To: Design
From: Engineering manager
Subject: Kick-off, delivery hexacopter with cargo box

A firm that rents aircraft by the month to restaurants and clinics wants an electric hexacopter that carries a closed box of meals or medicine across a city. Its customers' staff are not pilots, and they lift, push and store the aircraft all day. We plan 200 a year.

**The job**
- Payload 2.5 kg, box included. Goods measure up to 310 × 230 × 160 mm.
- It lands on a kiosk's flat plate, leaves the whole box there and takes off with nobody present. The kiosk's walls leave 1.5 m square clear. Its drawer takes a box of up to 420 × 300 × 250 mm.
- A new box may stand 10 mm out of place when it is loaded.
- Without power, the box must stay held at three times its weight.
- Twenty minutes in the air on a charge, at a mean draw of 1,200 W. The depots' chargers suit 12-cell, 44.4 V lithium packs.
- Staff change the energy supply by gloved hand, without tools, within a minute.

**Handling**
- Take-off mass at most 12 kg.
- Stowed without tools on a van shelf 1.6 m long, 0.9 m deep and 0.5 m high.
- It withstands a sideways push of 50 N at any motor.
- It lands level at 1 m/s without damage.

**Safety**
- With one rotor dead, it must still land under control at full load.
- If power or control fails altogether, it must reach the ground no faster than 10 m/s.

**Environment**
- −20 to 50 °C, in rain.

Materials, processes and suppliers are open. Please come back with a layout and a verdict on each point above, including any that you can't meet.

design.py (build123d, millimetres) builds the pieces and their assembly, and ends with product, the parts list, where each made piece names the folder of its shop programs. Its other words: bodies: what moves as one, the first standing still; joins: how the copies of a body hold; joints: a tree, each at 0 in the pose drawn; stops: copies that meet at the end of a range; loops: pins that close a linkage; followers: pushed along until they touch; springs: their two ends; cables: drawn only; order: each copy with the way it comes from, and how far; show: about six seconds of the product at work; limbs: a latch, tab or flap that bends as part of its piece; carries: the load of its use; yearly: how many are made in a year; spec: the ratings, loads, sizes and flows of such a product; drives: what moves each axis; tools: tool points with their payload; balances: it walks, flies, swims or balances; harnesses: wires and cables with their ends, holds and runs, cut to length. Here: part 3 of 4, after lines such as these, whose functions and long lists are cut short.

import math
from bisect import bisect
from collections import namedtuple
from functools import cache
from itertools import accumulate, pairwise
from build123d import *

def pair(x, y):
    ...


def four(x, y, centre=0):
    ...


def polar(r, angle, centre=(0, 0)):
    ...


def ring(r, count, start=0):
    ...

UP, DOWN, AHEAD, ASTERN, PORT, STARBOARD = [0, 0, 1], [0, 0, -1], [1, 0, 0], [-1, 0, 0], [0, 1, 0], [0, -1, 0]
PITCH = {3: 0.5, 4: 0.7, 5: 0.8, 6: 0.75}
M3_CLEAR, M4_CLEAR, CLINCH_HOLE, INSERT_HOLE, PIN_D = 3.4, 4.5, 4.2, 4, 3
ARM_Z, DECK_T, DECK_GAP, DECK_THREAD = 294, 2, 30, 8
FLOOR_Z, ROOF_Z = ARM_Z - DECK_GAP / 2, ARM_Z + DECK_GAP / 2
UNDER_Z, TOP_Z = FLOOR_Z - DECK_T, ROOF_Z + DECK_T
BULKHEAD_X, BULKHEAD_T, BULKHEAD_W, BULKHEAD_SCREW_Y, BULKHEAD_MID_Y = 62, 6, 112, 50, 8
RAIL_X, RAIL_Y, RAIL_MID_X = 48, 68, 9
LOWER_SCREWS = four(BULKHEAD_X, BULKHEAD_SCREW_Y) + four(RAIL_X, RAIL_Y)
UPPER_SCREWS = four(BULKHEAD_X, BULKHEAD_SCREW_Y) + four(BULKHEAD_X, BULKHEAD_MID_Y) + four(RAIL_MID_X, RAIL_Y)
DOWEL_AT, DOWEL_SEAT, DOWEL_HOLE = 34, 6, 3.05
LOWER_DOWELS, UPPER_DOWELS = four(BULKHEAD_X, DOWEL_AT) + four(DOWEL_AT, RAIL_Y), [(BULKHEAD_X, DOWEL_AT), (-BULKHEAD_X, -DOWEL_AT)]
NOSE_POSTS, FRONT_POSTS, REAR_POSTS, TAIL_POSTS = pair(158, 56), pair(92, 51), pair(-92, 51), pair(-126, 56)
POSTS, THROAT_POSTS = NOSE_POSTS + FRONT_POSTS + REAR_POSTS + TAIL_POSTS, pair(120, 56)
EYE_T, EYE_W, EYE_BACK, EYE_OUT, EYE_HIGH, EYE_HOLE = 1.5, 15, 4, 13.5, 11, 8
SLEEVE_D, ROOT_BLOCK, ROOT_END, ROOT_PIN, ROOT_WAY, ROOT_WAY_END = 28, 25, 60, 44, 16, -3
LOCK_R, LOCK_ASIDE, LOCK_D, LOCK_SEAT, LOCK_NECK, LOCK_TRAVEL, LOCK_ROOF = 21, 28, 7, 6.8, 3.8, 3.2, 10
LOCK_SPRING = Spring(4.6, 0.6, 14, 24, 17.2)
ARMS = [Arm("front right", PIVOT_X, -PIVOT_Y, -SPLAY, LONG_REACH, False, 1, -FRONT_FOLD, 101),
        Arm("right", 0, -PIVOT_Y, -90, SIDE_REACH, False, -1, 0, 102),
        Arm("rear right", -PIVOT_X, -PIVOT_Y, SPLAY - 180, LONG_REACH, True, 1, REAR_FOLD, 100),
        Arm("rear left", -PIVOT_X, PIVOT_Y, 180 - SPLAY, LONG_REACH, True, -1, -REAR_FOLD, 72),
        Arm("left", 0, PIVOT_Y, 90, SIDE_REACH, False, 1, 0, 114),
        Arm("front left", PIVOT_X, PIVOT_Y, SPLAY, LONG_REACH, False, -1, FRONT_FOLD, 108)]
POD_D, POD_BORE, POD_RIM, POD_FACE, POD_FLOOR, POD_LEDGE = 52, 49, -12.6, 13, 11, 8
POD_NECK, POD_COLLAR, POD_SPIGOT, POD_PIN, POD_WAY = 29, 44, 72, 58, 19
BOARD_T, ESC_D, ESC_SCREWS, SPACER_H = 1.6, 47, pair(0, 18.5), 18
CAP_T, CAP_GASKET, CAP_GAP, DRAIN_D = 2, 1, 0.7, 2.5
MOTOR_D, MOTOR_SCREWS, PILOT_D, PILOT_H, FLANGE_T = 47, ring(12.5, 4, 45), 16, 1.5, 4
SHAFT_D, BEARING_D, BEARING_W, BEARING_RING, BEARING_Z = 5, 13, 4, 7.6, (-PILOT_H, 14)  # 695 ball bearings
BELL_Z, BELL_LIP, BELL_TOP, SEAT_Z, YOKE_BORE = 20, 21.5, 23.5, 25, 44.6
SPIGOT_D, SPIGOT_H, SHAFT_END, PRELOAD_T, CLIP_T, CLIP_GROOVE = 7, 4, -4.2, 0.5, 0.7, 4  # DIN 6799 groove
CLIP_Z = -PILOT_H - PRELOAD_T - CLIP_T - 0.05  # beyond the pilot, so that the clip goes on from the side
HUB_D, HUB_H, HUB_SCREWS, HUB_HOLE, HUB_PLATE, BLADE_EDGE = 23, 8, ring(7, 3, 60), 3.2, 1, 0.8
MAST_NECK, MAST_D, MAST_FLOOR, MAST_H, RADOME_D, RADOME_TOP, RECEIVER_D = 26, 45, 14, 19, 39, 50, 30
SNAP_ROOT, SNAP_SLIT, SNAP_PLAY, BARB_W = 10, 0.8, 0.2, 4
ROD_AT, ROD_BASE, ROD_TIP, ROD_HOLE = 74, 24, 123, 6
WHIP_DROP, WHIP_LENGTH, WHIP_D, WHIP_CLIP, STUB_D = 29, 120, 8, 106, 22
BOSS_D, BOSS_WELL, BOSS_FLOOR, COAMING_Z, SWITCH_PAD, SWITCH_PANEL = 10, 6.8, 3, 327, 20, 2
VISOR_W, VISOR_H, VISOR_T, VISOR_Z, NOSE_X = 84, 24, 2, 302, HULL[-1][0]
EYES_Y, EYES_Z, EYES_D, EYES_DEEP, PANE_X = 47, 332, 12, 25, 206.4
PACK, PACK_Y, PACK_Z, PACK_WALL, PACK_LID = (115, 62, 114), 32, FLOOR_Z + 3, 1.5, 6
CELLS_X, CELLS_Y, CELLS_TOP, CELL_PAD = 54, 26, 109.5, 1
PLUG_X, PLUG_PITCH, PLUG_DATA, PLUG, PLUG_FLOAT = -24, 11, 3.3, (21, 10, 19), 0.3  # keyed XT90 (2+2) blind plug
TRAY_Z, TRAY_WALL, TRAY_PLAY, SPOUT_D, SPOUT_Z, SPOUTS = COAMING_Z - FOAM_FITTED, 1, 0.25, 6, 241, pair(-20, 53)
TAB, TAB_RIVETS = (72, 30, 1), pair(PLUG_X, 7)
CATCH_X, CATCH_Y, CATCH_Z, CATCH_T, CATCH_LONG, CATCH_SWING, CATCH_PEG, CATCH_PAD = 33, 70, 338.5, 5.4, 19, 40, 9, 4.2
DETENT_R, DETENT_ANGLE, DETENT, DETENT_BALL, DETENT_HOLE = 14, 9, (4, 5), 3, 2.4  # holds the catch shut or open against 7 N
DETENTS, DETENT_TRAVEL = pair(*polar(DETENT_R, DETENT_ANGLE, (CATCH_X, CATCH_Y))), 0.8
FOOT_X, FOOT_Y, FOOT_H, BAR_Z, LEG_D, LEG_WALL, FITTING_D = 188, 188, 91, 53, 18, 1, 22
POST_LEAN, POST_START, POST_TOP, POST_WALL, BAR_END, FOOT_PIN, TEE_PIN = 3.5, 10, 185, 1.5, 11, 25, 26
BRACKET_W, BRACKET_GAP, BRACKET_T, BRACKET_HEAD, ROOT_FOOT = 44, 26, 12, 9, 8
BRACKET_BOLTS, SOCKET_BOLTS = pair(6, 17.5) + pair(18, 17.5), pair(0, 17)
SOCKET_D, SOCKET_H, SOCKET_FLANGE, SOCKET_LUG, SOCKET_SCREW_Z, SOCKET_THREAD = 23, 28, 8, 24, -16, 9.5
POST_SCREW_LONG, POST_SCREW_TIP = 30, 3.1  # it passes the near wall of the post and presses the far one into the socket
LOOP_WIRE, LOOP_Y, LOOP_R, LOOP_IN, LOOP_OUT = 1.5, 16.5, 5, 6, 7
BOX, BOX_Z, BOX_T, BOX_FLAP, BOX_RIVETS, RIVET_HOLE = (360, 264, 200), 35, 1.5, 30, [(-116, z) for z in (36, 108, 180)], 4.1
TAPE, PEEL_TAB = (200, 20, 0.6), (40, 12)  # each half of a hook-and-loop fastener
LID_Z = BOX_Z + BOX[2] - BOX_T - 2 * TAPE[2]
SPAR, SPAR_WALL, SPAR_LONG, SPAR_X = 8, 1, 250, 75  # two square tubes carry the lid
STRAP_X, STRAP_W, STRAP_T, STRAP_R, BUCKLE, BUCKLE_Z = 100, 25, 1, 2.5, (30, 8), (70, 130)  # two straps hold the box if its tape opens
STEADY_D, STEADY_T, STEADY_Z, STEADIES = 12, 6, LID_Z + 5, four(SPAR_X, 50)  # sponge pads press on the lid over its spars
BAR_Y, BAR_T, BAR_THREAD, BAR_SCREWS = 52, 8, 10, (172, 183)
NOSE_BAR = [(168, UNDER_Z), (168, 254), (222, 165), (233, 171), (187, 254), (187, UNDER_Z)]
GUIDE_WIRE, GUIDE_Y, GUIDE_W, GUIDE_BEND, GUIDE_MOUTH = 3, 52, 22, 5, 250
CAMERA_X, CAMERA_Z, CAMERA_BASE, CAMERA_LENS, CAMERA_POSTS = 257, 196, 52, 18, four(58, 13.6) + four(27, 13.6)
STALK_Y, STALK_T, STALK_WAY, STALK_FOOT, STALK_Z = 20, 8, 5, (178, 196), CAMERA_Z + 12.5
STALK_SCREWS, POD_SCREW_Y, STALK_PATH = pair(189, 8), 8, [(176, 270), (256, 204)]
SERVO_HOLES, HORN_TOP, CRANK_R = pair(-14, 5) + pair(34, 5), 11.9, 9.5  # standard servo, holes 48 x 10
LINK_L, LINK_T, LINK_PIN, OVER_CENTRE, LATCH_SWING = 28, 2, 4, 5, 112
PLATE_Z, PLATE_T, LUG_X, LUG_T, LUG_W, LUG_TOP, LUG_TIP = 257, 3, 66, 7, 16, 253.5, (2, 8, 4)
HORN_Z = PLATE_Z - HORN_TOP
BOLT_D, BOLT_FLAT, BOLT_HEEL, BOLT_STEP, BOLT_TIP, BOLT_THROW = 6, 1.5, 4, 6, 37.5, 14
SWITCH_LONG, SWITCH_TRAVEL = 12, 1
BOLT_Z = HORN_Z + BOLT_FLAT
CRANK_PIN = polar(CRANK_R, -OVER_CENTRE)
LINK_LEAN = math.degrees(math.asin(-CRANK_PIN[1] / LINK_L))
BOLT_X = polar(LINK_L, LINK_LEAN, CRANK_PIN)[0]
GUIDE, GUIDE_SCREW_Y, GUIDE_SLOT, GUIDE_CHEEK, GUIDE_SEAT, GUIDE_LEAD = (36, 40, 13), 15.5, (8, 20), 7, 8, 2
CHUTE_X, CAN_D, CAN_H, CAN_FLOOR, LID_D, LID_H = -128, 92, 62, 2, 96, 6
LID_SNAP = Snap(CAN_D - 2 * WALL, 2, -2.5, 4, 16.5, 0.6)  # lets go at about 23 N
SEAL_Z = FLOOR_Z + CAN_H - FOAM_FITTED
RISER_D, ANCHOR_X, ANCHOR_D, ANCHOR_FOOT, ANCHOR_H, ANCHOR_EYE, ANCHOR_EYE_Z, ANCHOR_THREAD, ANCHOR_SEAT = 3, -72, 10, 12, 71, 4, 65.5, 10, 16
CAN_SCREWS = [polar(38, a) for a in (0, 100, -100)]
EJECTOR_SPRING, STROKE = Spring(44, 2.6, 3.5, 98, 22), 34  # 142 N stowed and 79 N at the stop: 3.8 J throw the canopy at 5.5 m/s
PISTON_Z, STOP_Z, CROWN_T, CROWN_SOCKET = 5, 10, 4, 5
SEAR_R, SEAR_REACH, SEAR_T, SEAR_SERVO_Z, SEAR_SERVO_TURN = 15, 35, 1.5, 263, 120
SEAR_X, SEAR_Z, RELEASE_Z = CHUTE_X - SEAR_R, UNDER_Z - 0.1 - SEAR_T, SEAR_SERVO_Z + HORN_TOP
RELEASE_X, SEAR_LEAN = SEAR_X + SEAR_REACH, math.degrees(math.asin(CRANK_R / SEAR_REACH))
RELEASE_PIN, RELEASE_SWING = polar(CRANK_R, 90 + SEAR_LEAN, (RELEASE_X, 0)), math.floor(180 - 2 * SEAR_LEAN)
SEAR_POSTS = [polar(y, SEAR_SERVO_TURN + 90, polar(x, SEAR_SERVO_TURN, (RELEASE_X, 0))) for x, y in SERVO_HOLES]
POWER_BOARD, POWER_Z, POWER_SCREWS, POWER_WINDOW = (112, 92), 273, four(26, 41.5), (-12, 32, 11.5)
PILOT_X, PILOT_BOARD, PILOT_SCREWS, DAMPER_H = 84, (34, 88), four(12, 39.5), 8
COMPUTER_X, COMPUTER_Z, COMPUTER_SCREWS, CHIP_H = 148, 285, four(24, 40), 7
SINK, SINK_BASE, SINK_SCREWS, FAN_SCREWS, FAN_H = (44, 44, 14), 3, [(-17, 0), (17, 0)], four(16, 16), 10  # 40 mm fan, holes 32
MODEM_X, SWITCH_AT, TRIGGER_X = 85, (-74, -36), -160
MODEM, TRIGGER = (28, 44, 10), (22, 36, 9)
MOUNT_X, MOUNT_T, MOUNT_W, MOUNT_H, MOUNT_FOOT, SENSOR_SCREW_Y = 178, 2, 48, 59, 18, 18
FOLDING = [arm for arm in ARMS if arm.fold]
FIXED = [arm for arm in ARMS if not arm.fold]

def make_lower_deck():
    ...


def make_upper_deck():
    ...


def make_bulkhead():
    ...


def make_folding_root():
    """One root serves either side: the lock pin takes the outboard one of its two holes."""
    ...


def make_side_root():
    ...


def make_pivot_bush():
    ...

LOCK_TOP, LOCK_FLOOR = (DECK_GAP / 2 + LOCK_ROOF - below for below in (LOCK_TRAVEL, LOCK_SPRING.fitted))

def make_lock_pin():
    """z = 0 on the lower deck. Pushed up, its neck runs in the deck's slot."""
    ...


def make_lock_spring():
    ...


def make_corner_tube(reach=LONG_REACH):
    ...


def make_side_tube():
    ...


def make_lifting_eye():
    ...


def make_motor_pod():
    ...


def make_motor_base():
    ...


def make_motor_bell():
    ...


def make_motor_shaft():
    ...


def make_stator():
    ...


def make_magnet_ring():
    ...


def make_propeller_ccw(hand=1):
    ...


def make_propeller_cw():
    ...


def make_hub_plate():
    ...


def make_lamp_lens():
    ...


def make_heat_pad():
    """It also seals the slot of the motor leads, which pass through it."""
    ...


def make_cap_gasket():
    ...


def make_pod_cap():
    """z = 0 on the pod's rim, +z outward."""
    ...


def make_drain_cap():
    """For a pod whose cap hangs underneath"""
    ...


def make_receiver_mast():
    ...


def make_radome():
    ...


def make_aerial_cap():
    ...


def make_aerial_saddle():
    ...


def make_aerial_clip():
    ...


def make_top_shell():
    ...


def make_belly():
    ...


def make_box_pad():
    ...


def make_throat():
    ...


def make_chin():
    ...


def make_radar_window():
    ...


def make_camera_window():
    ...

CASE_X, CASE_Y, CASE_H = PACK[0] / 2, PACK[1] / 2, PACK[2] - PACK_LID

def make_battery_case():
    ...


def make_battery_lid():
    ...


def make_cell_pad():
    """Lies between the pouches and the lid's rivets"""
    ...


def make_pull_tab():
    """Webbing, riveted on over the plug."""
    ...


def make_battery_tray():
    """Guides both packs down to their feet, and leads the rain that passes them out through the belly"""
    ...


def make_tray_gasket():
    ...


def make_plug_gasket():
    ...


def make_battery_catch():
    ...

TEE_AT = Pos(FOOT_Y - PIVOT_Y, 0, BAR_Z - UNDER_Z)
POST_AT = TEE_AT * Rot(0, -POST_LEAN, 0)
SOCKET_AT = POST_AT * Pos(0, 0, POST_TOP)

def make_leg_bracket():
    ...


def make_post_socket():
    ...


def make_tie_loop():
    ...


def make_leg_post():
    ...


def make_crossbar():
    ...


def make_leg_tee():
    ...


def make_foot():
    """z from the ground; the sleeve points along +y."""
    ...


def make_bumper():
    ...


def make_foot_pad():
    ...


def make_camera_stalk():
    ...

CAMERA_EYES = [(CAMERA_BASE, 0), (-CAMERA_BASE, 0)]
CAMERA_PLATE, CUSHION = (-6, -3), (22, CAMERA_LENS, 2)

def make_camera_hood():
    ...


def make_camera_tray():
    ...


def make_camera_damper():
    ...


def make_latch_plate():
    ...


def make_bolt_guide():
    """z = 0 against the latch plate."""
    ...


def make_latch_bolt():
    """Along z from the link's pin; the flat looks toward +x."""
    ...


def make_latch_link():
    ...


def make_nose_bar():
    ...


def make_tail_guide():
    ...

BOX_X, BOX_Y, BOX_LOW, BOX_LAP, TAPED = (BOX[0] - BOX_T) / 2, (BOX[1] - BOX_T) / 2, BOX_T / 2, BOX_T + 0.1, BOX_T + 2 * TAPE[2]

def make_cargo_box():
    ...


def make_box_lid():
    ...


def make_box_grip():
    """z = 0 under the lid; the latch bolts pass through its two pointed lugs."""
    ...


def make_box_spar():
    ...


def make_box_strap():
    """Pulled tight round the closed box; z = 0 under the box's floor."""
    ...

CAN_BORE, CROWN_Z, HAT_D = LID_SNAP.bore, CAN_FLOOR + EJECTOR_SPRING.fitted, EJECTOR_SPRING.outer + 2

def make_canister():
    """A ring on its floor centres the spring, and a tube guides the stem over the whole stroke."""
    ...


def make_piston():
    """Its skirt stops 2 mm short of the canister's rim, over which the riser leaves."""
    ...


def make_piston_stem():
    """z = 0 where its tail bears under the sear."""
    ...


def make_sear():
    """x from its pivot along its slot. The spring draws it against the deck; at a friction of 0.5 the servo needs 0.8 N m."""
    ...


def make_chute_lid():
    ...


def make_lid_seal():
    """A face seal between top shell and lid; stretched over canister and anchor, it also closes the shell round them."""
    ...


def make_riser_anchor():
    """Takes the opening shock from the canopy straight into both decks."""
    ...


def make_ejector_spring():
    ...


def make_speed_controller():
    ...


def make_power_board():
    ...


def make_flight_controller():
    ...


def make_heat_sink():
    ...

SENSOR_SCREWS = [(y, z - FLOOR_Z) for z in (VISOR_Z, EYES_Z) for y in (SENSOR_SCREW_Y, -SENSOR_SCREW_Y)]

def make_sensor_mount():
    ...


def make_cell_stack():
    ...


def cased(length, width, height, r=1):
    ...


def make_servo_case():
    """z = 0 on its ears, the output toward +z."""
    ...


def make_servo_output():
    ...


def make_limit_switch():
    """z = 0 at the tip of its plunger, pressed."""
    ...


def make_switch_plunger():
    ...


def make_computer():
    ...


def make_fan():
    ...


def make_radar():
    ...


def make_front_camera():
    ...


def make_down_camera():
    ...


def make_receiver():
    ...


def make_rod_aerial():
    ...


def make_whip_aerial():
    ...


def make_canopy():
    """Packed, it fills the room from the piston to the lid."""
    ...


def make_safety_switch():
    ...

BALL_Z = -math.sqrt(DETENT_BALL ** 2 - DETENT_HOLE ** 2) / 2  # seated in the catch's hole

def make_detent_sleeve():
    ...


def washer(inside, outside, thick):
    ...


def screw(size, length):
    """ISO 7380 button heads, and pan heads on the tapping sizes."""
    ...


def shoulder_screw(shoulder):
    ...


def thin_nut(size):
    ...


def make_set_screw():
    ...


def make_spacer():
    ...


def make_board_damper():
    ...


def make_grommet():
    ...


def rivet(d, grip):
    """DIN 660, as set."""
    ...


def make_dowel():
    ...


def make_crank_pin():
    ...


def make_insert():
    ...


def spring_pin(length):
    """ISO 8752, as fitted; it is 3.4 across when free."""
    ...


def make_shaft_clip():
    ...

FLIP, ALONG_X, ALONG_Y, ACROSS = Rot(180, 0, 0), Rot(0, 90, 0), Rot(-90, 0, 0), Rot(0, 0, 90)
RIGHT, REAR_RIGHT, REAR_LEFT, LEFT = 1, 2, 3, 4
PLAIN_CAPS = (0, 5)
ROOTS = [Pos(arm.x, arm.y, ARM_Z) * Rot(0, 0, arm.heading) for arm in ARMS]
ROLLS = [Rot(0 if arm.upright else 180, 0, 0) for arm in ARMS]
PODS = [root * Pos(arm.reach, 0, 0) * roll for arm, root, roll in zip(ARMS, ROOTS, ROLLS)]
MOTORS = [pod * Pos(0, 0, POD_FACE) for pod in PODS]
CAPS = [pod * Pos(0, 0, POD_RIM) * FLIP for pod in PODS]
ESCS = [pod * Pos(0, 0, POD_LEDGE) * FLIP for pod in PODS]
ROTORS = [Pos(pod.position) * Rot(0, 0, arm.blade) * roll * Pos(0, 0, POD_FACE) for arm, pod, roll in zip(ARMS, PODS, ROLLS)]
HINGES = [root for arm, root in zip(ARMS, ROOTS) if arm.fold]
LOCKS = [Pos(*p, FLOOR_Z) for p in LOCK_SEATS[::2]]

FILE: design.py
LEGS = [Pos(arm.x, arm.y, UNDER_Z) * Rot(0, 0, arm.heading) for arm in FIXED]
BOTH_ENDS = [Rot(0, 0, 0), Rot(0, 0, 180)]
FEET = [leg * TEE_AT * end * Pos(0, -FOOT_X, -BAR_Z) for leg in LEGS for end in BOTH_ENDS]
LEG_PINS = [at for k, leg in enumerate(LEGS) for at in (leg * TEE_AT * ALONG_X, leg * POST_AT * Pos(0, 0, TEE_PIN) * ALONG_Y,
                                                        *(foot * Pos(0, FOOT_PIN, BAR_Z) * ALONG_X for foot in FEET[2 * k:2 * k + 2]))]
CAMERA, CHUTE, COMPUTER = Pos(CAMERA_X, 0, CAMERA_Z) * ACROSS, Pos(CHUTE_X, 0, FLOOR_Z), Pos(COMPUTER_X, 0, COMPUTER_Z)
PILOT = Pos(PILOT_X, 0, TOP_Z + DAMPER_H)
SWITCHES = [Pos(LUG_X, 0, LUG_TOP), Pos(BOLT_X + BOLT_TIP, 0, BOLT_Z) * ALONG_X]
POST_SCREW_Y = POST_SCREW_LONG - math.sqrt((LEG_D - 2 * POST_WALL) ** 2 - POST_SCREW_TIP ** 2) / 2
BAR_HOLES = [(x, y) for y in (BAR_Y, -BAR_Y) for x in BAR_SCREWS]
RELEASE_SERVO, RELEASE_CRANK = (Pos(RELEASE_X, 0, SEAR_SERVO_Z) * Rot(0, 0, turn) for turn in (SEAR_SERVO_TURN, 90 + SEAR_LEAN))
TAPES = ([Pos(0, side * (BOX_Y - 17), LID_Z) for side in (1, -1)]
         + [Rot(0, 0, turn) * Pos(0, BOX_LOW - half, BOX_Z + 17) * ALONG_Y for turn, half in ((0, BOX_Y), (90, BOX_X), (-90, BOX_X))])


def each(piece, points, z, turn=Location(), frames=(Location(),)):
    """Copies of a piece at points of one height, in each of the frames."""
    return [frame * Pos(x, y, z) * turn * piece for frame in frames for x, y in points]


def on(frames, piece, place=Location()):
    return [frame * place * piece for frame in frames]


if __name__ == "__main__":
    side_tube, lens, servo, horn, insert = make_side_tube(), make_lamp_lens(), make_servo_case(), make_servo_output(), make_insert()
    hubs = [rotor * Pos(0, 0, SEAT_Z + HUB_H / 2) * roll for rotor, roll in zip(ROTORS, ROLLS)]
    bearings = [motor * Pos(0, 0, z) for motor in MOTORS for z in BEARING_Z]
    sockets = [leg * SOCKET_AT for leg in LEGS]
    assembly = Compound(children=[
        Pos(0, 0, UNDER_Z) * make_lower_deck(),  # Lower deck-1
        Pos(0, 0, ROOF_Z) * make_upper_deck(),  # Upper deck-1
        *on(BOTH_ENDS, make_bulkhead(), Pos(BULKHEAD_X, 0, ARM_Z) * Plane.YZ.location),  # Bulkhead
        *each(make_dowel(), LOWER_DOWELS, UNDER_Z),  # Dowel
        *each(make_dowel(), UPPER_DOWELS, ROOF_Z - DOWEL_SEAT),  # Dowel
        *on([ROOTS[RIGHT], ROOTS[LEFT]], make_side_root()),  # Side root
        *on(HINGES, make_folding_root()),  # Folding root
        *on([hinge * turn for turn in (FLIP, Location()) for hinge in HINGES], make_pivot_bush(), Pos(0, 0, DECK_GAP / 2)),  # Pivot bush
        *on(LOCKS, make_lock_pin()),  # Lock pin
        *on(LOCKS, make_lock_spring(), Pos(0, 0, LOCK_FLOOR)),  # Lock spring
        *each(make_lifting_eye(), [(RAIL_X, RAIL_Y), (-RAIL_X, RAIL_Y)], TOP_Z, ACROSS, BOTH_ENDS),  # Lifting eye
        *each(screw(3, 8), LOWER_SCREWS, UNDER_Z, FLIP),  # Lower deck screw
        *each(screw(3, 8), UPPER_SCREWS, TOP_Z),  # Upper deck screw
        *each(screw(3, 10), four(RAIL_X, RAIL_Y), TOP_Z + EYE_T),  # Eye screw
        *each(washer(3, CLINCH_HOLE, ROOF_Z - UNDER_Z), POSTS, UNDER_Z),  # Shell standoff
        *each(washer(3, CLINCH_HOLE, 8), THROAT_POSTS, UNDER_Z),  # Throat standoff
        *on(HINGES, make_corner_tube(), Pos(ROOT_BLOCK, 0, 0)),  # Corner tube
        *on([ROOTS[RIGHT], ROOTS[LEFT] * FLIP], side_tube, Pos(ROOT_BLOCK, 0, 0)),  # Side tube
        *on([Pos(arm.x, arm.y, UNDER_Z if arm.fold else FLOOR_Z) for arm in ARMS], make_grommet()),  # Grommet
        *on(ROOTS, spring_pin(28), Pos(ROOT_PIN, -14, 0) * ALONG_Y),  # Root pin
        *on(PODS, spring_pin(26), Pos(-POD_PIN, -13, 0) * ALONG_Y),  # Pod pin
        *on(PODS, make_motor_pod()),  # Motor pod
        *on(MOTORS, make_motor_base()),  # Motor base
        *on(MOTORS, make_stator()),  # Stator
        *on(bearings, washer(BEARING_RING, BEARING_D, BEARING_W)),  # Bearing outer ring
        *on(bearings, washer(SHAFT_D, BEARING_RING, BEARING_W)),  # Bearing inner ring
        *on(ROTORS, make_motor_bell()),  # Motor bell
        *on(ROTORS, make_magnet_ring()),  # Magnet ring
        *on(ROTORS, make_motor_shaft()),  # Motor shaft
        *on(ROTORS, washer(5.1, 7.5, PRELOAD_T), Pos(0, 0, -PILOT_H - PRELOAD_T)),  # Preload washer
        *on(ROTORS, make_shaft_clip(), Pos(0, 0, CLIP_Z + 0.05)),  # Shaft clip
        *each(screw(3, 6), MOTOR_SCREWS, POD_FLOOR, FLIP, PODS),  # Motor screw
        *on([hub for arm, hub in zip(ARMS, hubs) if arm.spin > 0], make_propeller_ccw()),  # Propeller CCW
        *on([hub for arm, hub in zip(ARMS, hubs) if arm.spin < 0], make_propeller_cw()),  # Propeller CW
        *on(ROTORS, make_hub_plate(), Pos(0, 0, SEAT_Z + HUB_H)),  # Hub plate
        *each(screw(3, 14), HUB_SCREWS, SEAT_Z + HUB_H + HUB_PLATE, frames=ROTORS),  # Propeller screw
        *on(PODS, make_heat_pad(), Pos(0, 0, POD_LEDGE)),  # Heat pad
        *on(ESCS, make_speed_controller()),  # Speed controller
        *each(make_spacer(), ESC_SCREWS, BOARD_T, frames=ESCS),  # Pod spacer
        *on([pod for arm, pod in zip(ARMS, PODS) if not arm.upright], lens, Pos(0, 0, POD_RIM)),  # Green lens
        *on([pod for arm, pod in zip(ARMS, PODS) if arm.upright], lens, Pos(0, 0, POD_RIM)),  # White lens
        *on([CAPS[k] for k in PLAIN_CAPS], make_pod_cap()),  # Pod cap
        CAPS[REAR_RIGHT] * make_drain_cap(),  # Drain cap-1
        *on(CAPS, make_cap_gasket()),  # Cap gasket
        *on([CAPS[RIGHT], CAPS[LEFT]], make_receiver_mast()),  # Receiver mast
        *on([CAPS[RIGHT], CAPS[LEFT]], make_receiver(), Pos(0, 0, MAST_FLOOR)),  # Satellite receiver
        *on([CAPS[RIGHT], CAPS[LEFT]], make_radome()),  # Radome
        CAPS[REAR_LEFT] * make_aerial_cap(),  # Aerial cap-1
        *each(screw(3, 8), ESC_SCREWS, CAP_T, frames=CAPS),  # Cap screw
        CAPS[REAR_LEFT] * Pos(-STUB_D / 2 - 2, 0, WHIP_DROP + POD_RIM) * Rot(0, -90, 0) * make_whip_aerial(),  # Whip aerial-1
        PODS[REAR_LEFT] * Pos(-WHIP_CLIP, 0, 0) * make_aerial_clip(),  # Aerial clip-1
        ROOTS[RIGHT] * Pos(ROD_AT, 0, 0) * make_aerial_saddle(),  # Aerial saddle-1
        ROOTS[RIGHT] * Pos(ROD_AT, 0, ROD_BASE) * make_rod_aerial(),  # Rod aerial-1
        make_top_shell(),  # Top shell-1
        make_belly(),  # Belly-1
        make_throat(),  # Throat-1
        make_chin(),  # Chin-1
        Pos(NOSE_X - VISOR_T, 0, VISOR_Z) * Plane.YZ.location * make_radar_window(),  # Radar window-1
        *[Pos(PANE_X, y, EYES_Z) * ALONG_X * make_camera_window() for y in (EYES_Y, -EYES_Y)],  # Camera window
        *each(make_box_pad(), STEADIES, STEADY_Z - STEADY_T),  # Box pad
        *each(screw(3, 10), TAIL_POSTS, ROOF_Z + BOSS_FLOOR),  # Shell screw
        *each(screw(3, 10), NOSE_POSTS + FRONT_POSTS + REAR_POSTS, TOP_Z + BOSS_FLOOR),  # Shell screw
        *each(screw(3, 8), THROAT_POSTS + POSTS, UNDER_Z - BOSS_FLOOR, FLIP),  # Belly screw
        make_battery_tray(),  # Battery tray-1
        Pos(0, 0, TRAY_Z) * make_tray_gasket(),  # Tray gasket-1
        *each(make_plug_gasket(), pair(0, PACK_Y), FLOOR_Z + TRAY_WALL),  # Plug gasket
        *each(make_battery_case(), pair(0, PACK_Y), PACK_Z),  # Battery case
        *each(make_cell_stack(), pair(0, PACK_Y), PACK_Z),  # Cell stack
        *each(make_cell_pad(), pair(0, PACK_Y), PACK_Z + CELLS_TOP),  # Cell pad
        *each(make_battery_lid(), pair(0, PACK_Y), PACK_Z + CASE_H),  # Battery lid
        *each(make_pull_tab(), pair(0, PACK_Y), PACK_Z + PACK[2]),  # Pull tab
        *each(rivet(3, 3), TAB_RIVETS, PACK_Z + PACK[2] + TAB[2], frames=[Pos(*p) for p in pair(0, PACK_Y)]),  # Tab rivet
        *on([Pos(CATCH_X, 0, CATCH_Z + CATCH_T / 2) * turn for turn in (Location(), FLIP)], make_battery_catch(), Pos(0, CATCH_Y, 0)),  # Battery catch
        *each(washer(4.3, 9, 0.5), pair(CATCH_X, CATCH_Y), CATCH_Z + CATCH_T),  # Catch washer
        *each(shoulder_screw(6), pair(CATCH_X, CATCH_Y), CATCH_Z),  # Catch screw
        *each(insert, pair(CATCH_X, CATCH_Y), CATCH_Z),  # Catch insert
        *each(make_detent_sleeve(), DETENTS, CATCH_Z),  # Detent sleeve
        *each(Sphere(DETENT_BALL / 2), DETENTS, CATCH_Z + BALL_Z),  # Detent ball
        *on(LEGS, make_leg_bracket()),  # Leg bracket
        *each(screw(4, 20), BRACKET_BOLTS, -BRACKET_T, FLIP, LEGS),  # Bracket screw
        *on(sockets, make_post_socket()),  # Post socket
        *each(screw(4, 16), SOCKET_BOLTS, BRACKET_HEAD, frames=sockets),  # Socket screw
        *on(sockets, make_set_screw(), Pos(0, POST_SCREW_Y, SOCKET_SCREW_Z) * ALONG_Y),  # Post screw
        *on(sockets, make_tie_loop(), Pos(0, LOOP_Y, -SOCKET_H)),  # Tie loop
        *on(LEGS, make_leg_post(), POST_AT),  # Leg post
        *on(LEGS, make_leg_tee(), POST_AT),  # Leg tee
        *on(LEGS, make_crossbar(), TEE_AT),  # Crossbar
        *on(FEET, make_foot()),  # Foot
        *on(FEET, make_bumper()),  # Bumper
        *on(FEET, make_foot_pad()),  # Foot pad
        *on(LEG_PINS, spring_pin(22), Pos(0, 0, -11)),  # Leg pin
        make_camera_stalk(),  # Camera stalk-1
        *each(insert, STALK_SCREWS, UNDER_Z),  # Stalk insert
        *each(screw(3, 8), STALK_SCREWS, FLOOR_Z + MOUNT_T),  # Stalk screw
        CAMERA * make_camera_hood(),  # Camera hood-1
        CAMERA * make_camera_tray(),  # Camera tray-1
        CAMERA * make_down_camera(),  # Landing camera-1
        *each(make_camera_damper(), CAMERA_EYES, CAMERA_PLATE[1], frames=[CAMERA]),  # Camera damper
        *each(make_camera_damper(), CAMERA_EYES, CAMERA_PLATE[0], FLIP, [CAMERA]),  # Camera damper
        *each(screw(2.9, 9.5), pair(CAMERA_X, POD_SCREW_Y), STALK_Z - 3, FLIP),  # Hood screw
        *each(screw(2.2, 9.5), CAMERA_POSTS, -3, FLIP, [CAMERA]),  # Tray screw
        *each(make_nose_bar(), pair(0, BAR_Y), 0),  # Nose bar
        *each(screw(3, 10), BAR_HOLES, FLOOR_Z),  # Nose bar screw
        *each(make_tail_guide(), pair(0, GUIDE_Y), 0),  # Tail guide
        Pos(0, 0, PLATE_Z - PLATE_T) * make_latch_plate(),  # Latch plate-1
        *each(washer(3, CLINCH_HOLE, FLOOR_Z - PLATE_Z), four(LUG_X, GUIDE_SCREW_Y), FLOOR_Z, FLIP),  # Latch standoff
        Pos(0, 0, PLATE_Z) * FLIP * servo,  # Servo case-1
        Pos(0, 0, PLATE_Z) * Rot(0, 0, -OVER_CENTRE) * FLIP * horn,  # Servo output-1
        *each(screw(3, 6), SERVO_HOLES, PLATE_Z + 2.5),  # Servo screw
        *on(BOTH_ENDS, make_bolt_guide(), Pos(LUG_X, 0, PLATE_Z - PLATE_T)),  # Bolt guide
        *each(screw(3, 16), four(LUG_X, GUIDE_SCREW_Y), PLATE_Z - PLATE_T - GUIDE_SEAT, FLIP),  # Guide screw
        *on(BOTH_ENDS, make_latch_bolt(), Pos(BOLT_X, 0, BOLT_Z) * ALONG_X),  # Latch bolt
        *on(BOTH_ENDS, make_latch_link(), Pos(*CRANK_PIN, HORN_Z - LINK_T - 0.1) * Rot(0, 0, LINK_LEAN)),  # Latch link
        *each(shoulder_screw(LINK_T + 0.2), [CRANK_PIN, (BOLT_X, 0)], HORN_Z, FLIP, BOTH_ENDS),  # Link pin
        *on(SWITCHES, make_limit_switch()),  # Limit switch
        *on(SWITCHES, make_switch_plunger()),  # Switch plunger

        *on([Pos(LUG_X, 0, PLATE_Z), Pos(LUG_X + GUIDE[0] / 2, 0, BOLT_Z) * ALONG_X * ACROSS], thin_nut(5)),  # Limit nut
        Pos(0, 0, BOX_Z) * make_cargo_box(),  # Cargo box-1
        *[Pos(BOX[0] / 2 + BOX_LAP, y, BOX_Z + z) * ALONG_X * rivet(4, BOX_T + BOX_LAP) for y, z in BOX_RIVETS],  # Box rivet
        Pos(0, 0, LID_Z) * make_box_lid(),  # Box lid-1
        Pos(0, 0, LID_Z - BOX_T) * make_box_grip(),  # Box grip-1
        *each(make_box_spar(), ring(SPAR_X, 2), LID_Z - BOX_T - SPAR / 2),  # Box spar
        *each(make_box_strap(), ring(STRAP_X, 2), BOX_Z),  # Box strap
        *on(TAPES, cased(*TAPE, 0)),  # Loop tape
        *on(TAPES, cased(*TAPE, 0), Pos(0, 0, TAPE[2])),  # Hook tape
        CHUTE * make_canister(),  # Canister-1
        *each(insert, CAN_SCREWS, 0, FLIP, [CHUTE]),  # Canister insert
        *each(screw(3, 6), CAN_SCREWS, -DECK_T, FLIP, [CHUTE]),  # Canister screw
        CHUTE * Pos(0, 0, CAN_FLOOR) * make_ejector_spring(),  # Ejector spring-1
        CHUTE * make_piston(),  # Piston-1
        Pos(CHUTE_X, 0, SEAR_Z) * make_piston_stem(),  # Piston stem-1
        CHUTE * Pos(0, 0, CROWN_Z + CROWN_T) * screw(4, 10),  # Stem screw-1
        *each(screw(2.9, 9.5), [(0, CAN_D / 2 + 0.4)], STOP_Z, ALONG_Y, [CHUTE * end for end in BOTH_ENDS]),  # Stop screw
        Pos(ANCHOR_X, 0, FLOOR_Z) * make_riser_anchor(),  # Riser anchor-1
        Pos(ANCHOR_X, 0, UNDER_Z) * FLIP * screw(4, 10),  # Anchor screw-1
        CHUTE * make_canopy(),  # Canopy-1
        CHUTE * Pos(0, 0, CAN_H) * make_chute_lid(),  # Chute lid-1
        Pos(CHUTE_X, 0, SEAL_Z) * make_lid_seal(),  # Lid seal-1
        Pos(SEAR_X, 0, SEAR_Z) * Rot(0, 0, SEAR_LEAN) * make_sear(),  # Sear-1
        Pos(SEAR_X, 0, UNDER_Z) * FLIP * shoulder_screw(LINK_T + 0.2),  # Link pin
        RELEASE_SERVO * servo,  # Servo case-2
        RELEASE_CRANK * horn,  # Servo output-2
        Pos(*RELEASE_PIN, RELEASE_Z) * make_crank_pin(),  # Crank pin-1
        *each(screw(3, 6), SEAR_POSTS, SEAR_SERVO_Z - 2.5, FLIP),  # Servo screw
        *each(washer(3, CLINCH_HOLE, FLOOR_Z - SEAR_SERVO_Z), SEAR_POSTS, FLOOR_Z, FLIP),  # Servo standoff
        Pos(TRIGGER_X, 0, UNDER_Z) * FLIP * cased(*TRIGGER),  # Parachute controller-1
        Pos(0, 0, POWER_Z) * FLIP * make_power_board(),  # Power board-1
        *each(cased(*PLUG), pair(PLUG_X, PACK_Y), POWER_Z),  # Battery plug
        *each(washer(3, CLINCH_HOLE, FLOOR_Z - POWER_Z), POWER_SCREWS, FLOOR_Z, FLIP),  # Board standoff
        *each(screw(3, 6), POWER_SCREWS, POWER_Z - BOARD_T, FLIP),  # Board screw
        PILOT * make_flight_controller(),  # Flight controller-1
        *each(make_board_damper(), PILOT_SCREWS, -DAMPER_H, frames=[PILOT]),  # Board damper
        *each(screw(3, 5), PILOT_SCREWS, -DAMPER_H - DECK_T, FLIP, [PILOT]),  # Damper screw
        *each(screw(3, 5), PILOT_SCREWS, BOARD_T, frames=[PILOT]),  # Damper screw
        COMPUTER * make_computer(),  # Vision computer-1
        *each(washer(3, CLINCH_HOLE, COMPUTER_Z - UNDER_Z), COMPUTER_SCREWS, UNDER_Z - COMPUTER_Z, frames=[COMPUTER]),  # Computer standoff
        *each(screw(3, 6), COMPUTER_SCREWS, BOARD_T, frames=[COMPUTER]),  # Computer screw
        COMPUTER * Pos(0, 0, CHIP_H) * make_heat_sink(),  # Heat sink-1
        *each(screw(3, 8), SINK_SCREWS, CHIP_H + SINK_BASE, frames=[COMPUTER]),  # Sink screw
        COMPUTER * Pos(0, 0, CHIP_H + SINK[2]) * make_fan(),  # Fan-1
        *each(screw(3, 16), FAN_SCREWS, CHIP_H + SINK[2] + FAN_H, frames=[COMPUTER]),  # Fan screw
        Pos(MODEM_X, 0, FLOOR_Z) * cased(*MODEM),  # Modem-1
        Pos(*SWITCH_AT, CATCH_Z) * ACROSS * make_safety_switch(),  # Safety switch-1
        Pos(*SWITCH_AT, CATCH_Z) * thin_nut(6),  # Switch nut-1
        Pos(MOUNT_X, 0, FLOOR_Z) * make_sensor_mount(),  # Sensor mount-1
        Pos(MOUNT_X + MOUNT_T, 0, VISOR_Z) * make_radar(),  # Radar-1
        Pos(MOUNT_X + MOUNT_T, 0, EYES_Z) * make_front_camera(),  # Front camera-1
        *[Pos(MOUNT_X, y, FLOOR_Z + z) * Rot(0, -90, 0) * screw(3, 6) for y, z in SENSOR_SCREWS],  # Sensor screw
    ])


# ---------------------------------------------------------------- Pieces
def made(material, finish, *names, **more):
    return {name: {"folder": name.lower().replace(" ", "_"), "material": material, "finish": finish, **more} for name in names}


def standard(kind, *names, **more):
    return {name: {"bought": kind, **more} for name in names}


def unit(kind, grams, finish="black plastic", *threads, **more):
    return {"bought": kind, "grams": grams, "finish": finish, **more, **({"threads": list(threads)} if threads else {})}


def thread(size, start, end, male=False):
    return {"male": male, "d": size, "pitch": PITCH[size], "from": list(start), "to": list(end)}


ANODISED, BLACK, YELLOW, STAINLESS = "#26282c anodised", "black plastic", "#fbb614 paint", "stainless steel"
MOTOR = "frameless brushless outrunner motor, stator 41 x 12, 18 slots, 24 poles, 180 rpm/V, 44 V 550 W"
SERVO = "sealed low-profile servo 5 V 2 A, metal gears 300:1, 2 N m, with 24 mm disc horn"
SWITCH = "sealed plunger limit switch M5, 24 V 20 mA, with leads"
BALL_PLUNGER = "press-fit spring ball plunger 4 x 5, ball 3, 3 to 6 N"
PIECES = {
    **made("aluminium 7075-T6", ANODISED, "Lower deck", "Upper deck", "Latch plate", "Hub plate", "Leg post", "Crossbar", "Riser anchor"),
    **made("aluminium 6061-T6", ANODISED, "Bulkhead", "Side root", "Corner tube", "Side tube", "Motor pod", "Motor base", "Motor bell",
           "Leg bracket", "Post socket", "Folding root"),
    **made("aluminium A356", "black paint", "Leg tee"),
    **made("aluminium 6063-T6", ANODISED, "Heat sink"),
    **made("aluminium 6063-T6", "aluminium", "Box spar"),
    **made("aluminium 5052-H32", "aluminium", "Sensor mount"),
    **made("stainless steel 303", "blackened steel", "Lock pin"),
    **made("stainless steel 303", STAINLESS, "Latch bolt", "Piston stem"),
    **made("stainless steel 420", STAINLESS, "Motor shaft"),
    **made("stainless steel 304", "black paint", "Lifting eye", "Tail guide", "Tie loop"),
    **made("phosphor bronze", "phosphor bronze", "Latch link", "Sear"),
    **made("spring steel", "zinc steel", "Ejector spring", "Lock spring"),
    **made("PA6-GF30", "#3a3c42 plastic", "Propeller CCW", "Propeller CW"),
    **made("phenolic laminate", BLACK, "Pivot bush"),
    **made("acetal (POM)", BLACK, "Bolt guide", "Nose bar"),
    **made("PA6", "white plastic", "Foot pad"),
    **made("ASA", "#fbb614 plastic", "Top shell"),
    **made("ASA", BLACK, "Belly"),
    **made("PC-ABS V0", "#dedcd8 plastic", "Battery case"),
    **made("PA12", YELLOW, "Chin", "Camera hood", "Camera tray", "Battery catch"),
    **made("PA12", "#dedcd8 paint", "Battery lid"),
    **made("PA12", "white plastic", "Box grip"),
    **made("PA12", BLACK, "Pod cap", "Drain cap", "Receiver mast", "Radome", "Aerial cap", "Aerial clip", "Aerial saddle", "Foot",
           "Throat", "Camera stalk", "Canister", "Piston", "Chute lid", "Battery tray"),
    **made("rubber EPDM", "black rubber", "Bumper"),
    **made("silicone", "grey rubber", "Heat pad", "Camera damper"),
    **made("foam", "black rubber", "Lid seal", "Tray gasket", "Plug gasket", "Cap gasket", "Box pad", "Cell pad"),
    **made("fabric", "#dedcd8 plastic", "Pull tab"),
    **made("acrylic", "clear", "Camera window"),
    **made("acrylic", "#2fe08c plastic", "Green lens", folder="lamp_lens"),
    **made("acrylic", "#dcecff plastic", "White lens", folder="lamp_lens"),
    **made("acrylic", BLACK, "Radar window"),
    **made("card", "white paint", "Cargo box", "Box lid"),
    **made("FR4", "green plastic", "Speed controller", "Power board", "Flight controller"),
    # Screws in metal threads go in with medium threadlocker.
    **standard("ISO7380 M3x5", "Damper screw"),
    **standard("ISO7380 M3x6", "Motor screw", "Servo screw", "Canister screw", "Board screw", "Computer screw", "Sensor screw"),
    **standard("ISO7380 M3x8", "Lower deck screw", "Upper deck screw", "Stalk screw", "Sink screw"),
    **standard("ISO7380 M3x8", "Cap screw", "Belly screw", finish="blackened steel"),
    **standard("ISO7380 M3x10", "Eye screw", "Shell screw", "Nose bar screw"),
    **standard("ISO7380 M3x14", "Propeller screw"),
    **standard("ISO7380 M3x16", "Guide screw", "Fan screw"),
    **standard("ISO7380 M4x10", "Stem screw", "Anchor screw"),
    **standard("ISO7380 M4x16", "Socket screw", finish="blackened steel"),
    **standard("ISO7380 M4x20", "Bracket screw", finish="blackened steel"),
    **standard("ISO4026 M4x30", "Post screw"),
    **standard("TAPPING 2.9x9.5", "Hood screw", "Stop screw"),
    **standard("TAPPING 2.2x9.5", "Tray screw"),
    **standard("STANDOFF M3x32", "Shell standoff"),
    **standard("STANDOFF M3x22", "Latch standoff"),
    **standard("STANDOFF M3x16", "Servo standoff"),
    **standard("STANDOFF M3x8", "Computer standoff", "Throat standoff"),
    **standard("STANDOFF M3x6", "Board standoff"),
    **standard("INSERT M3x4", "Catch insert", "Stalk insert", "Canister insert"),
    **standard("BEARING 695", "Bearing outer ring", "Bearing inner ring"),
    **standard("DIN6799 4", "Shaft clip"),
    **standard("ISO2338 3x8", "Dowel"),
    **standard("RIVET 3x3", "Tab rivet", finish="aluminium"),
    **standard("RIVET 4x3.1", "Box rivet", finish="white paint"),
    **standard("ISO4035 M6x0.75", "Switch nut"),
    **standard("ISO4035 M5", "Limit nut"),
    "Root pin": unit("slotted spring pin ISO 8752 3 x 28", 1, "blackened steel", material="spring steel"),
    "Pod pin": unit("slotted spring pin ISO 8752 3 x 26", 0.9, "blackened steel", material="spring steel"),
    "Leg pin": unit("slotted spring pin ISO 8752 3 x 22", 0.8, "blackened steel", material="spring steel"),
    "Crank pin": unit("slotted headless screw with shank ISO 2342 M3 x 5", 0.3, STAINLESS, thread(3, (0, 0, 0), (0, 0, -3.2), True)),
    "Detent sleeve": unit(BALL_PLUNGER, 0.2, STAINLESS),
    "Detent ball": unit(BALL_PLUNGER, 0.1, STAINLESS),
    "Safety switch": unit("sealed miniature toggle switch with locking lever and panel seal, 28 V 5 A, with leads", 4, "steel", thread(6, (0, 0, -DECK_T), (0, 0, 5), True)),
    "Stator": unit(MOTOR, 78, "copper"),
    "Magnet ring": unit(MOTOR, 37, "black paint", material="steel"),
    "Preload washer": unit("bearing preload wave washer 5 x 7.5", 0.1, "steel", material="spring steel"),
    "Catch washer": unit("light wave spring washer 4.3 x 9, 10 N", 0.1, "blackened steel", material="spring steel"),
    "Grommet": unit("rubber sleeve grommet 12 x 9.6", 0.4, "black rubber", material="rubber"),
    "Pod spacer": unit("hexagon spacer M3 x 18, male-female", 1, "aluminium", thread(3, (0, 0, 0), (0, 0, -6), True), thread(3, (0, 0, SPACER_H), (0, 0, SPACER_H - 7))),
    "Link pin": unit("stainless low-head shoulder screw 4 x 2.2, M3", 0.9, STAINLESS, thread(3, (0, 0, 0), (0, 0, -4), True)),
    "Catch screw": unit("stainless low-head shoulder screw 4 x 6, M3", 1.2, "blackened steel", thread(3, (0, 0, 0), (0, 0, -4), True)),
    "Board damper": unit("silicone bobbin mount 8 x 8, M3 female", 1, "grey rubber", thread(3, (0, 0, 0), (0, 0, 3.6)), thread(3, (0, 0, DAMPER_H), (0, 0, DAMPER_H - 3.9))),
    # The BMS switches a pack in only at the other's voltage, lets braking current back into the cells, and reports charge, current and heat.
    "Cell stack": unit("lithium-polymer battery 12S 44.4 V 6.75 Ah 300 Wh with BMS protection, two-way MOSFET switch, balancer, thermistor, "
                       "CAN gauge, 60 A fuse and keyed XT90 (2+2) socket", 1400, "aluminium"),
    "Battery plug": unit("XT90 (2+2) board plug, 45 A, 90 A peak, two data contacts", 8, "yellow plastic"),
    "Servo case": unit(SERVO, 40),
    "Servo output": unit(SERVO, 6, "aluminium", *(thread(3, (*p, HORN_TOP), (*p, HORN_TOP - 3)) for p in ring(CRANK_R, 2))),
    "Limit switch": unit(SWITCH, 2, STAINLESS, thread(5, (0, 0, 0.5), (0, 0, SWITCH_LONG), True)),
    "Switch plunger": unit(SWITCH, 0.1, STAINLESS),
    "Vision computer": unit("vision computer module on carrier board, 12 V 15 W, two USB-C service ports", 70, "green plastic", *(thread(3, (*p, CHIP_H), (*p, 1)) for p in SINK_SCREWS)),
    "Fan": unit("fan 40 x 10, 5 V 1 W", 14),
    "Modem": unit("cellular modem, command radio and identity beacon, 5 V 4 W", 25, "aluminium"),
    "Radar": unit("77 GHz obstacle radar, CAN, 5 V 2.5 W", 55, BLACK, *(thread(3, (0, y, 0), (6, y, 0)) for y in (SENSOR_SCREW_Y, -SENSOR_SCREW_Y))),
    "Front camera": unit("stereo camera module, 94 mm base, USB, 5 V 1.5 W", 28, BLACK, *(thread(3, (0, y, 0), (6, y, 0)) for y in (SENSOR_SCREW_Y, -SENSOR_SCREW_Y))),
    "Landing camera": unit("stereo camera module, 104 mm base, USB, 5 V 1.5 W", 26),
    "Satellite receiver": unit("RTK satellite receiver with helical aerial and compass, CAN, 5 V 0.7 W", 24, "copper"),
    "Rod aerial": unit("rod aerial 100 mm with coaxial lead", 12),
    "Whip aerial": unit("cellular whip aerial 120 mm with coaxial lead", 11),
    "Parachute controller": unit("parachute trigger with its own inertial sensor, barometer and protected cell, from which it drives the servo, 5 V 0.5 W", 18),
    "Hook tape": unit("self-adhesive low-profile hook tape 20 x 200", 1.2, "white plastic", material="fabric"),
    "Loop tape": unit("self-adhesive low-profile loop tape 20 x 200", 1.2, "white plastic", material="fabric"),
    "Box strap": unit("polypropylene webbing strap 25 x 1000 with side-release buckle", 23, material="fabric"),
    "Canopy": unit("packed nylon parachute 2 m with lines", 150, "orange plastic", material="fabric"),
}


# ---------------------------------------------------------------- Bodies, joints and order
def copies(piece, count, k=0):
    """The k-th set of so many copies."""
    return [f"{piece}-{k * count + i + 1}" for i in range(count)]


def spot(frame, x=0, y=0, z=0):
    return [round(v, 3) for v in (frame * Pos(x, y, z)).position]


def way(frame, x=0, y=0, z=0):
    return [round(v, 6) for v in (frame * Pos(x, y, z)).position - frame.position]


def put(names, side=None, travel=40):
    return {"put": [names] if isinstance(names, str) else names, **({"from": side, "travel": travel} if side else {})}


def group(name, *steps):
    return {"group": name, "steps": list(steps)}


def joint(name, kind, parent, child, at, axis, **more):
    return {"name": name, "type": kind, "on": parent, "moves": child, "at": list(at), "axis": axis, **more}


def joined(names, to, how):
    return [[name, to, how] for name in ([names] if isinstance(names, str) else names)]


def parked(k, angle):
    """The turn of rotor k that brings a blade to that angle from the nose, on its own side."""
    return (math.copysign(angle, ARMS[k].y) - ARMS[k].blade) * ARMS[k].spin % 120


bodies, joins, joints, stops, drives, springs, followers, arm_groups = {"frame": ["Lower deck-1"]}, [], [], [], [], [], [], []
CAP_NAMES = ["Pod cap-1", "Receiver mast-1", "Drain cap-1", "Aerial cap-1", "Receiver mast-2", "Pod cap-2"]
ROOT_NAMES = [f"Folding root-{FOLDING.index(arm) + 1}" if arm.fold else f"Side root-{FIXED.index(arm) + 1}" for arm in ARMS]
for k, arm in enumerate(ARMS):
    n, root = k + 1, ROOT_NAMES[k]
    tube = root.replace("Folding root", "Corner tube").replace("Side root", "Side tube")
    lamp = f"{'White' if arm.upright else 'Green'} lens-{sum(a.upright == arm.upright for a in ARMS[:n])}"
    blades = f"Propeller {'CCW' if arm.spin > 0 else 'CW'}-{k // 2 + 1}"
    pod, base, stator, bell, magnets, shaft = (f"{name}-{n}" for name in ("Motor pod", "Motor base", "Stator", "Motor bell", "Magnet ring", "Motor shaft"))
    outer, inner = copies("Bearing outer ring", 2, k), copies("Bearing inner ring", 2, k)
    top, under, out, across = way(PODS[k], z=1), way(PODS[k], z=-1), way(PODS[k], x=1), way(PODS[k], y=1)
    rider = {RIGHT: ["Aerial saddle-1"], REAR_LEFT: ["Aerial clip-1"]}.get(k, [])
    carrier = f"{arm.name} arm" if arm.fold else "frame"
    if arm.fold:
        pin, spring = (root.replace("Folding root", name) for name in ("Lock pin", "Lock spring"))
        lock, side = LOCKS[FOLDING.index(arm)], RIGHT if arm.y < 0 else LEFT
        bodies[carrier] = [root, tube, pod, base, stator, lamp, spring, CAP_NAMES[k], *outer, *rider, *(["Whip aerial-1"] if rider else []),
                           *(f"{name}-{n}" for name in ("Grommet", "Root pin", "Pod pin", "Heat pad", "Speed controller", "Cap gasket")),
                           *copies("Motor screw", 4, k), *copies("Pod spacer", 2, k), *copies("Cap screw", 2, k)]
        bodies[f"{arm.name} lock pin"] = [pin]
        springs.append({"copy": spring, "from": [f"{arm.name} lock pin", spot(lock, z=LOCK_FLOOR)], "to": [carrier, spot(lock, z=LOCK_FLOOR + LOCK_SPRING.fitted)]})
        stops.append({"joint": f"{arm.name} lock", "at": LOCK_TRAVEL, "between": [pin, root]})
        own, neighbour = (90, 95) if arm.upright else (60, 35)  # blades are turned aside by hand before folding
        joints += [joint(f"{arm.name} fold", "hinge", "frame", carrier, spot(ROOTS[k]), UP, range=sorted((0, arm.fold)), holds_by=[pin, "Lower deck-1"],
                         after={f"{arm.name} lock": LOCK_TRAVEL, f"rotor {n}": parked(k, own), f"rotor {side + 1}": parked(side, neighbour)}),
                   joint(f"{arm.name} lock", "slide", carrier, f"{arm.name} lock pin", spot(lock, z=LOCK_FLOOR), UP, range=[0, LOCK_TRAVEL])]
    bodies[f"propeller {n}"] = [bell, magnets, shaft, blades, *inner, f"Preload washer-{n}", f"Shaft clip-{n}", f"Hub plate-{n}", *copies("Propeller screw", 3, k)]
    joints.append(joint(f"rotor {n}", "hinge", carrier, f"propeller {n}", spot(MOTORS[k]), [0, 0, arm.spin]))
    drives.append({"joint": f"rotor {n}", "by": [stator, magnets], "rated": 0.45, "peak": 0.7, "speed": 6500 * 6})  # 16 N at 4,750 rpm, 30 N at 6,500
    joins += (joined([root, pod, *rider], tube, "glue") + joined([f"Root pin-{n}", f"Grommet-{n}"], root, "press") + joined(f"Pod pin-{n}", pod, "press")
              + joined([*outer, stator], base, "glue") + joined(inner, shaft, "glue") + joined(bell, shaft, "press") + joined(magnets, bell, "glue")
              + joined(f"Shaft clip-{n}", shaft, "snap") + joined(lamp, pod, "glue") + joined(f"Cap gasket-{n}", CAP_NAMES[k], "glue"))
    dowels = [] if arm.fold else [f"Dowel-{LOWER_DOWELS.index((x, math.copysign(RAIL_Y, arm.y))) + 1}" for x in (DOWEL_AT, -DOWEL_AT)]
    joins += joined(dowels, root, "press")
    # Each finished motor is run on a balancer and trimmed to grade G6.3 with putty under its bell.
    arm_groups += [group(f"bell {n}", put(bell), put(shaft, top)),
                   group(f"motor {n}", put(base), put([outer[0], inner[0]], under), put([outer[1], inner[1]], top), put([stator, magnets], top),
                         put(f"@bell {n}", top), put(f"Preload washer-{n}", under), put(f"Shaft clip-{n}", way(ROTORS[k], x=-1))),
                   group(f"cap {n}", put(CAP_NAMES[k]), put(f"Cap gasket-{n}", top)),
                   group(f"arm {n}", put(root), put([f"Grommet-{n}", *dowels], DOWN), put(tube, out), *(put(name, out, 300) for name in rider), put(pod, out),
                         put([f"Root pin-{n}", f"Pod pin-{n}"], across), put(f"@motor {n}", top), put(copies("Motor screw", 4, k), under),
                         put(f"Heat pad-{n}", under), put(f"Speed controller-{n}", under), put(copies("Pod spacer", 2, k), under), put(lamp, under))]

leg_groups, pack_groups, loops = [], [], []
for k, (leg, side, end, sign) in enumerate(zip(LEGS, ("left", "right"), ("front", "rear"), (1, -1))):
    n, pins, feet = k + 1, copies("Leg pin", 4, k), copies("Foot", 2, k)
    along, back, out, lean = way(leg, y=1), way(leg, y=-1), way(leg, x=1), way(leg * POST_AT, z=1)
    leg_groups.append(group(f"leg {n}", put(f"Crossbar-{n}"), put(f"Leg tee-{n}", along, 220), put(feet[0], back), put(feet[1], along),
                            put([pins[0], *pins[2:]], out), put(f"Leg post-{n}", lean), put(pins[1], along), put(copies("Bumper", 2, k), DOWN),
                            put(copies("Foot pad", 2, k), DOWN), put(f"Post socket-{n}", lean), put(f"Post screw-{n}", along),
                            put(f"Tie loop-{n}", way(leg * POST_AT, z=-1)), put(f"Leg bracket-{n}", lean), put(copies("Socket screw", 2, k), lean)))
    joins += joined([f"Leg tee-{n}", *feet], f"Crossbar-{n}", "glue") + [[f"Leg post-{n}", f"Leg tee-{n}", "glue"], [f"Tie loop-{n}", f"Post socket-{n}", "glue"]]
    joins += joined([pins[0], *pins[2:]], f"Crossbar-{n}", "press") + joined(pins[1], f"Leg post-{n}", "press")
    joins += [[f"{name}-{i}", f"Bumper-{i}", "glue"] for i in (2 * n - 1, 2 * n) for name in ("Foot", "Foot pad")]

    case, cells, pad, lid, tab = (f"{name}-{n}" for name in ("Battery case", "Cell stack", "Cell pad", "Battery lid", "Pull tab"))
    pack_groups += [group(f"battery lid {n}", put(lid), put(tab, UP), put(copies("Tab rivet", 2, k), UP)),
                    group(f"battery {n}", put(case), put(cells, UP, 125), put(pad, UP), put(f"@battery lid {n}", UP))]
    joins += joined([cells, lid], case, "glue") + joined(pad, cells, "glue")
    bodies |= {f"{side} pack": [case, cells, pad, lid, tab, *copies("Tab rivet", 2, k)], f"{side} catch lever": [f"Battery catch-{n}"],
               f"{side} detent ball": [f"Detent ball-{n}"]}
    followers.append({"joint": f"{side} detent", "between": [f"Detent ball-{n}", f"Battery catch-{n}"], "toward": -1})
    joints += [joint(f"{side} catch", "hinge", "frame", f"{side} catch lever", (CATCH_X, sign * CATCH_Y, CATCH_Z), [0, 0, sign],
                     range=[0, CATCH_SWING], holds_by=[f"Detent ball-{n}", f"Battery catch-{n}"]),
               joint(f"{side} detent", "slide", "frame", f"{side} detent ball", (*DETENTS[k], CATCH_Z + BALL_Z), DOWN, range=[0, DETENT_TRAVEL]),
               joint(f"{side} battery", "slide", "frame", f"{side} pack", (0, sign * PACK_Y, PACK_Z), UP, range=[0, 70], comes_out=True,
                     after={f"{side} catch": CATCH_SWING}, holds_by="hand")]  # lifted by hand; in flight its catch and its plug hold it down

    bodies |= {f"{end} link": [f"Latch link-{n}"], f"{end} bolt": [f"Latch bolt-{n}", f"Link pin-{2 * n}"]}
    joints += [joint(f"{end} link pivot", "hinge", "crank", f"{end} link", spot(BOTH_ENDS[k], *CRANK_PIN, HORN_Z), UP),
               joint(f"{end} bolt slide", "slide", "frame", f"{end} bolt", (sign * LUG_X, 0, BOLT_Z), [sign, 0, 0], range=[-BOLT_THROW, 0.1])]
    loops.append({"between": [f"{end} link", f"{end} bolt"], "at": [sign * BOLT_X, 0, HORN_Z], "axis": UP})

bodies |= {"crank": ["Servo output-1", "Link pin-1", "Link pin-3"],
           "box": ["Cargo box-1", "Box lid-1", "Box grip-1", *copies("Box spar", 2), *copies("Box strap", 2), *copies("Box rivet", 3), *copies("Loop tape", 5), *copies("Hook tape", 5)],
           "release crank": ["Servo output-2", "Crank pin-1"], "sear": ["Sear-1"], "lid": ["Chute lid-1"],
           "ejector": ["Piston-1", "Piston stem-1", "Stem screw-1", "Canopy-1", *copies("Stop screw", 2)]}
joints.insert(0, joint("latch", "hinge", "frame", "crank", (0, 0, HORN_Z), UP, range=[0, LATCH_SWING]))
joints += [joint("box drop", "slide", "frame", "box", (0, 0, BOLT_Z), DOWN, range=[0, LUG_TOP - NOSE_BAR[2][1]], comes_out=True, lifted=True,
                 after={"latch": LATCH_SWING}, holds_by="load"),  # both bolts hold it until they are drawn; it drops, and the aircraft lifts off it
           joint("parachute release", "hinge", "frame", "release crank", (RELEASE_X, 0, RELEASE_Z), UP, range=[0, RELEASE_SWING]),
           joint("sear pivot", "hinge", "frame", "sear", (SEAR_X, 0, SEAR_Z + SEAR_T / 2), DOWN),
           joint("eject", "slide", "frame", "ejector", spot(CHUTE, z=STOP_Z), UP, range=[0, STROKE], holds_by=["Sear-1", "Piston stem-1"],
                 after={"parachute release": RELEASE_SWING}),
           joint("chute lid", "slide", "frame", "lid", spot(CHUTE, z=CAN_H), UP, range=[0, STROKE], comes_out=True, holds_by=["Chute lid-1", "Canister-1"])]
loops.append({"between": ["sear", "release crank"], "type": "slot", "at": [*RELEASE_PIN, SEAR_Z + SEAR_T / 2], "axis": UP, "along": [*polar(1, SEAR_LEAN), 0]})
followers.append({"joint": "chute lid", "between": ["Chute lid-1", "Canopy-1"], "toward": -1})
limbs = []
for n, turn in enumerate((Rot(0, 0, 90 * k) for k in range(4)), 1):
    x, y = polar(CAN_BORE / 2 - SNAP_PLAY, SNAP_ROOT)
    corners = spot(turn, x - 9, y + 0.1, LID_SNAP.top - LID_SNAP.high - 1), spot(turn, x + 1, y + LID_SNAP.long - 0.6, LID_SNAP.top + SNAP_SLIT / 2)
    limbs.append({"name": f"lid snap {n}", "of": "Chute lid-1", "box": [list(map(end, *corners)) for end in (min, max)],
                  "at": spot(CHUTE * turn, x - 1, y, CAN_H + LID_SNAP.top - LID_SNAP.high / 2), "axis": UP, "range": [0, 4]})
    followers.append({"joint": f"lid snap {n}", "between": ["Chute lid-1", "Canister-1"], "toward": -1})
springs.append({"copy": "Ejector spring-1", "from": ["frame", spot(CHUTE, z=CAN_FLOOR)], "to": ["ejector", spot(CHUTE, z=CROWN_Z)]})
stops.append({"joint": "eject", "at": STROKE, "between": ["Stop screw-1", "Canister-1"]})
drives += [{"joint": name, "by": [f"Servo case-{n}", f"Servo output-{n}"], "rated": 1, "peak": 2, "speed": 300} for n, name in ((1, "latch"), (2, "parachute release"))]
for n, (name, presser) in enumerate((("box sensor", "Box grip-1"), ("bolt sensor", "Latch bolt-1")), 1):
    bodies[f"{name} plunger"] = [f"Switch plunger-{n}"]
    joints.append(joint(name, "slide", "frame", f"{name} plunger", spot(SWITCHES[n - 1]), way(SWITCHES[n - 1], z=-1), range=[0, SWITCH_TRAVEL]))
    followers.append({"joint": name, "between": [f"Switch plunger-{n}", presser], "toward": 1})

RISING = copies("Shell standoff", 8) + copies("Throat standoff", 2) + copies("Computer standoff", 4)
HANGING = copies("Latch standoff", 4) + copies("Servo standoff", 4) + copies("Board standoff", 4)
BULKHEAD_PINS = [[*copies("Dowel", 2, k), f"Dowel-{len(LOWER_DOWELS) + k + 1}"] for k in (0, 1)]
joins += (joined(RISING + HANGING + copies("Pivot bush", 4), "Lower deck-1", "press") + joined(copies("Pivot bush", 4, 1), "Upper deck-1", "press")
          + joined(["Modem-1", "Parachute controller-1", "Battery tray-1"], "Lower deck-1", "glue")
          + [[dowel, f"Bulkhead-{k + 1}", "press"] for k in (0, 1) for dowel in BULKHEAD_PINS[k]]
          + joined(copies("Catch insert", 2) + copies("Detent sleeve", 2), "Top shell-1", "press") + joined(copies("Stalk insert", 2), "Camera stalk-1", "press")
          + joined(copies("Canister insert", 3), "Canister-1", "press") + joined(copies("Battery plug", 2), "Power board-1", "solder")
          + joined(copies("Tail guide", 2) + copies("Box pad", 4), "Belly-1", "glue") + joined(["Lid seal-1", *copies("Camera window", 2)], "Top shell-1", "glue")
          + joined(["Tray gasket-1", *copies("Plug gasket", 2)], "Battery tray-1", "glue")
          + joined(copies("Hook tape", 5) + copies("Loop tape", 5)[2:], "Cargo box-1", "glue") + joined(["Box grip-1", *copies("Loop tape", 2)], "Box lid-1", "glue")
          + [[f"{name}-{n}", f"Receiver mast-{n}", how] for n in (1, 2) for name, how in (("Satellite receiver", "glue"), ("Radome", "snap"))]
          + joined(copies("Box spar", 2), "Box grip-1", "glue") + joined(copies("Box strap", 2), "Cargo box-1", "press")
          + [["Radar window-1", "Chin-1", "glue"], ["Rod aerial-1", "Aerial saddle-1", "glue"], ["Whip aerial-1", "Aerial cap-1", "glue"],
             ["Canopy-1", "Piston-1", "rests"]])

order = [
    *arm_groups, *leg_groups, *pack_groups,
    *(group(f"bulkhead {n}", put(f"Bulkhead-{n}"), put(pins[:2], DOWN), put(pins[2], UP)) for n, pins in enumerate(BULKHEAD_PINS, 1)),
    group("upper deck", put("Upper deck-1"), put(copies("Pivot bush", 4, 1), DOWN), put(copies("Board damper", 4), UP), put(copies("Damper screw", 4), DOWN)),
    group("battery tray", put("Battery tray-1"), put(["Tray gasket-1", *copies("Plug gasket", 2)], UP, 60)),
    group("top shell", put("Top shell-1"), put(copies("Catch insert", 2), UP), *(put([f"Detent sleeve-{n}", f"Detent ball-{n}"], UP) for n in (1, 2)),
          put(copies("Camera window", 2), AHEAD), put("Lid seal-1", UP), put("Safety switch-1", DOWN), put("Switch nut-1", UP)),
    group("power board", put("Power board-1"), put(copies("Battery plug", 2), UP)),
    group("latch", put("Latch plate-1"), put(["Servo case-1", "Servo output-1"], STARBOARD), put(copies("Servo screw", 4), UP),
          put(["Limit switch-1", "Switch plunger-1"], UP), put("Limit nut-1", UP)),
    group("front guide", put("Bolt guide-1"), put(["Limit switch-2", "Switch plunger-2"], AHEAD), put("Limit nut-2", AHEAD), put("Latch bolt-1", ASTERN)),
    group("rear guide", put("Bolt guide-2"), put("Latch bolt-2", AHEAD)),
    group("piston", put("Piston-1"), put("Piston stem-1", DOWN), put("Stem screw-1", UP)),
    group("parachute", put("Canister-1"), put(copies("Canister insert", 3), DOWN), put("Ejector spring-1", UP, 70), put("@piston", UP, 80),
          put("Stop screw-1", PORT), put("Stop screw-2", STARBOARD)),
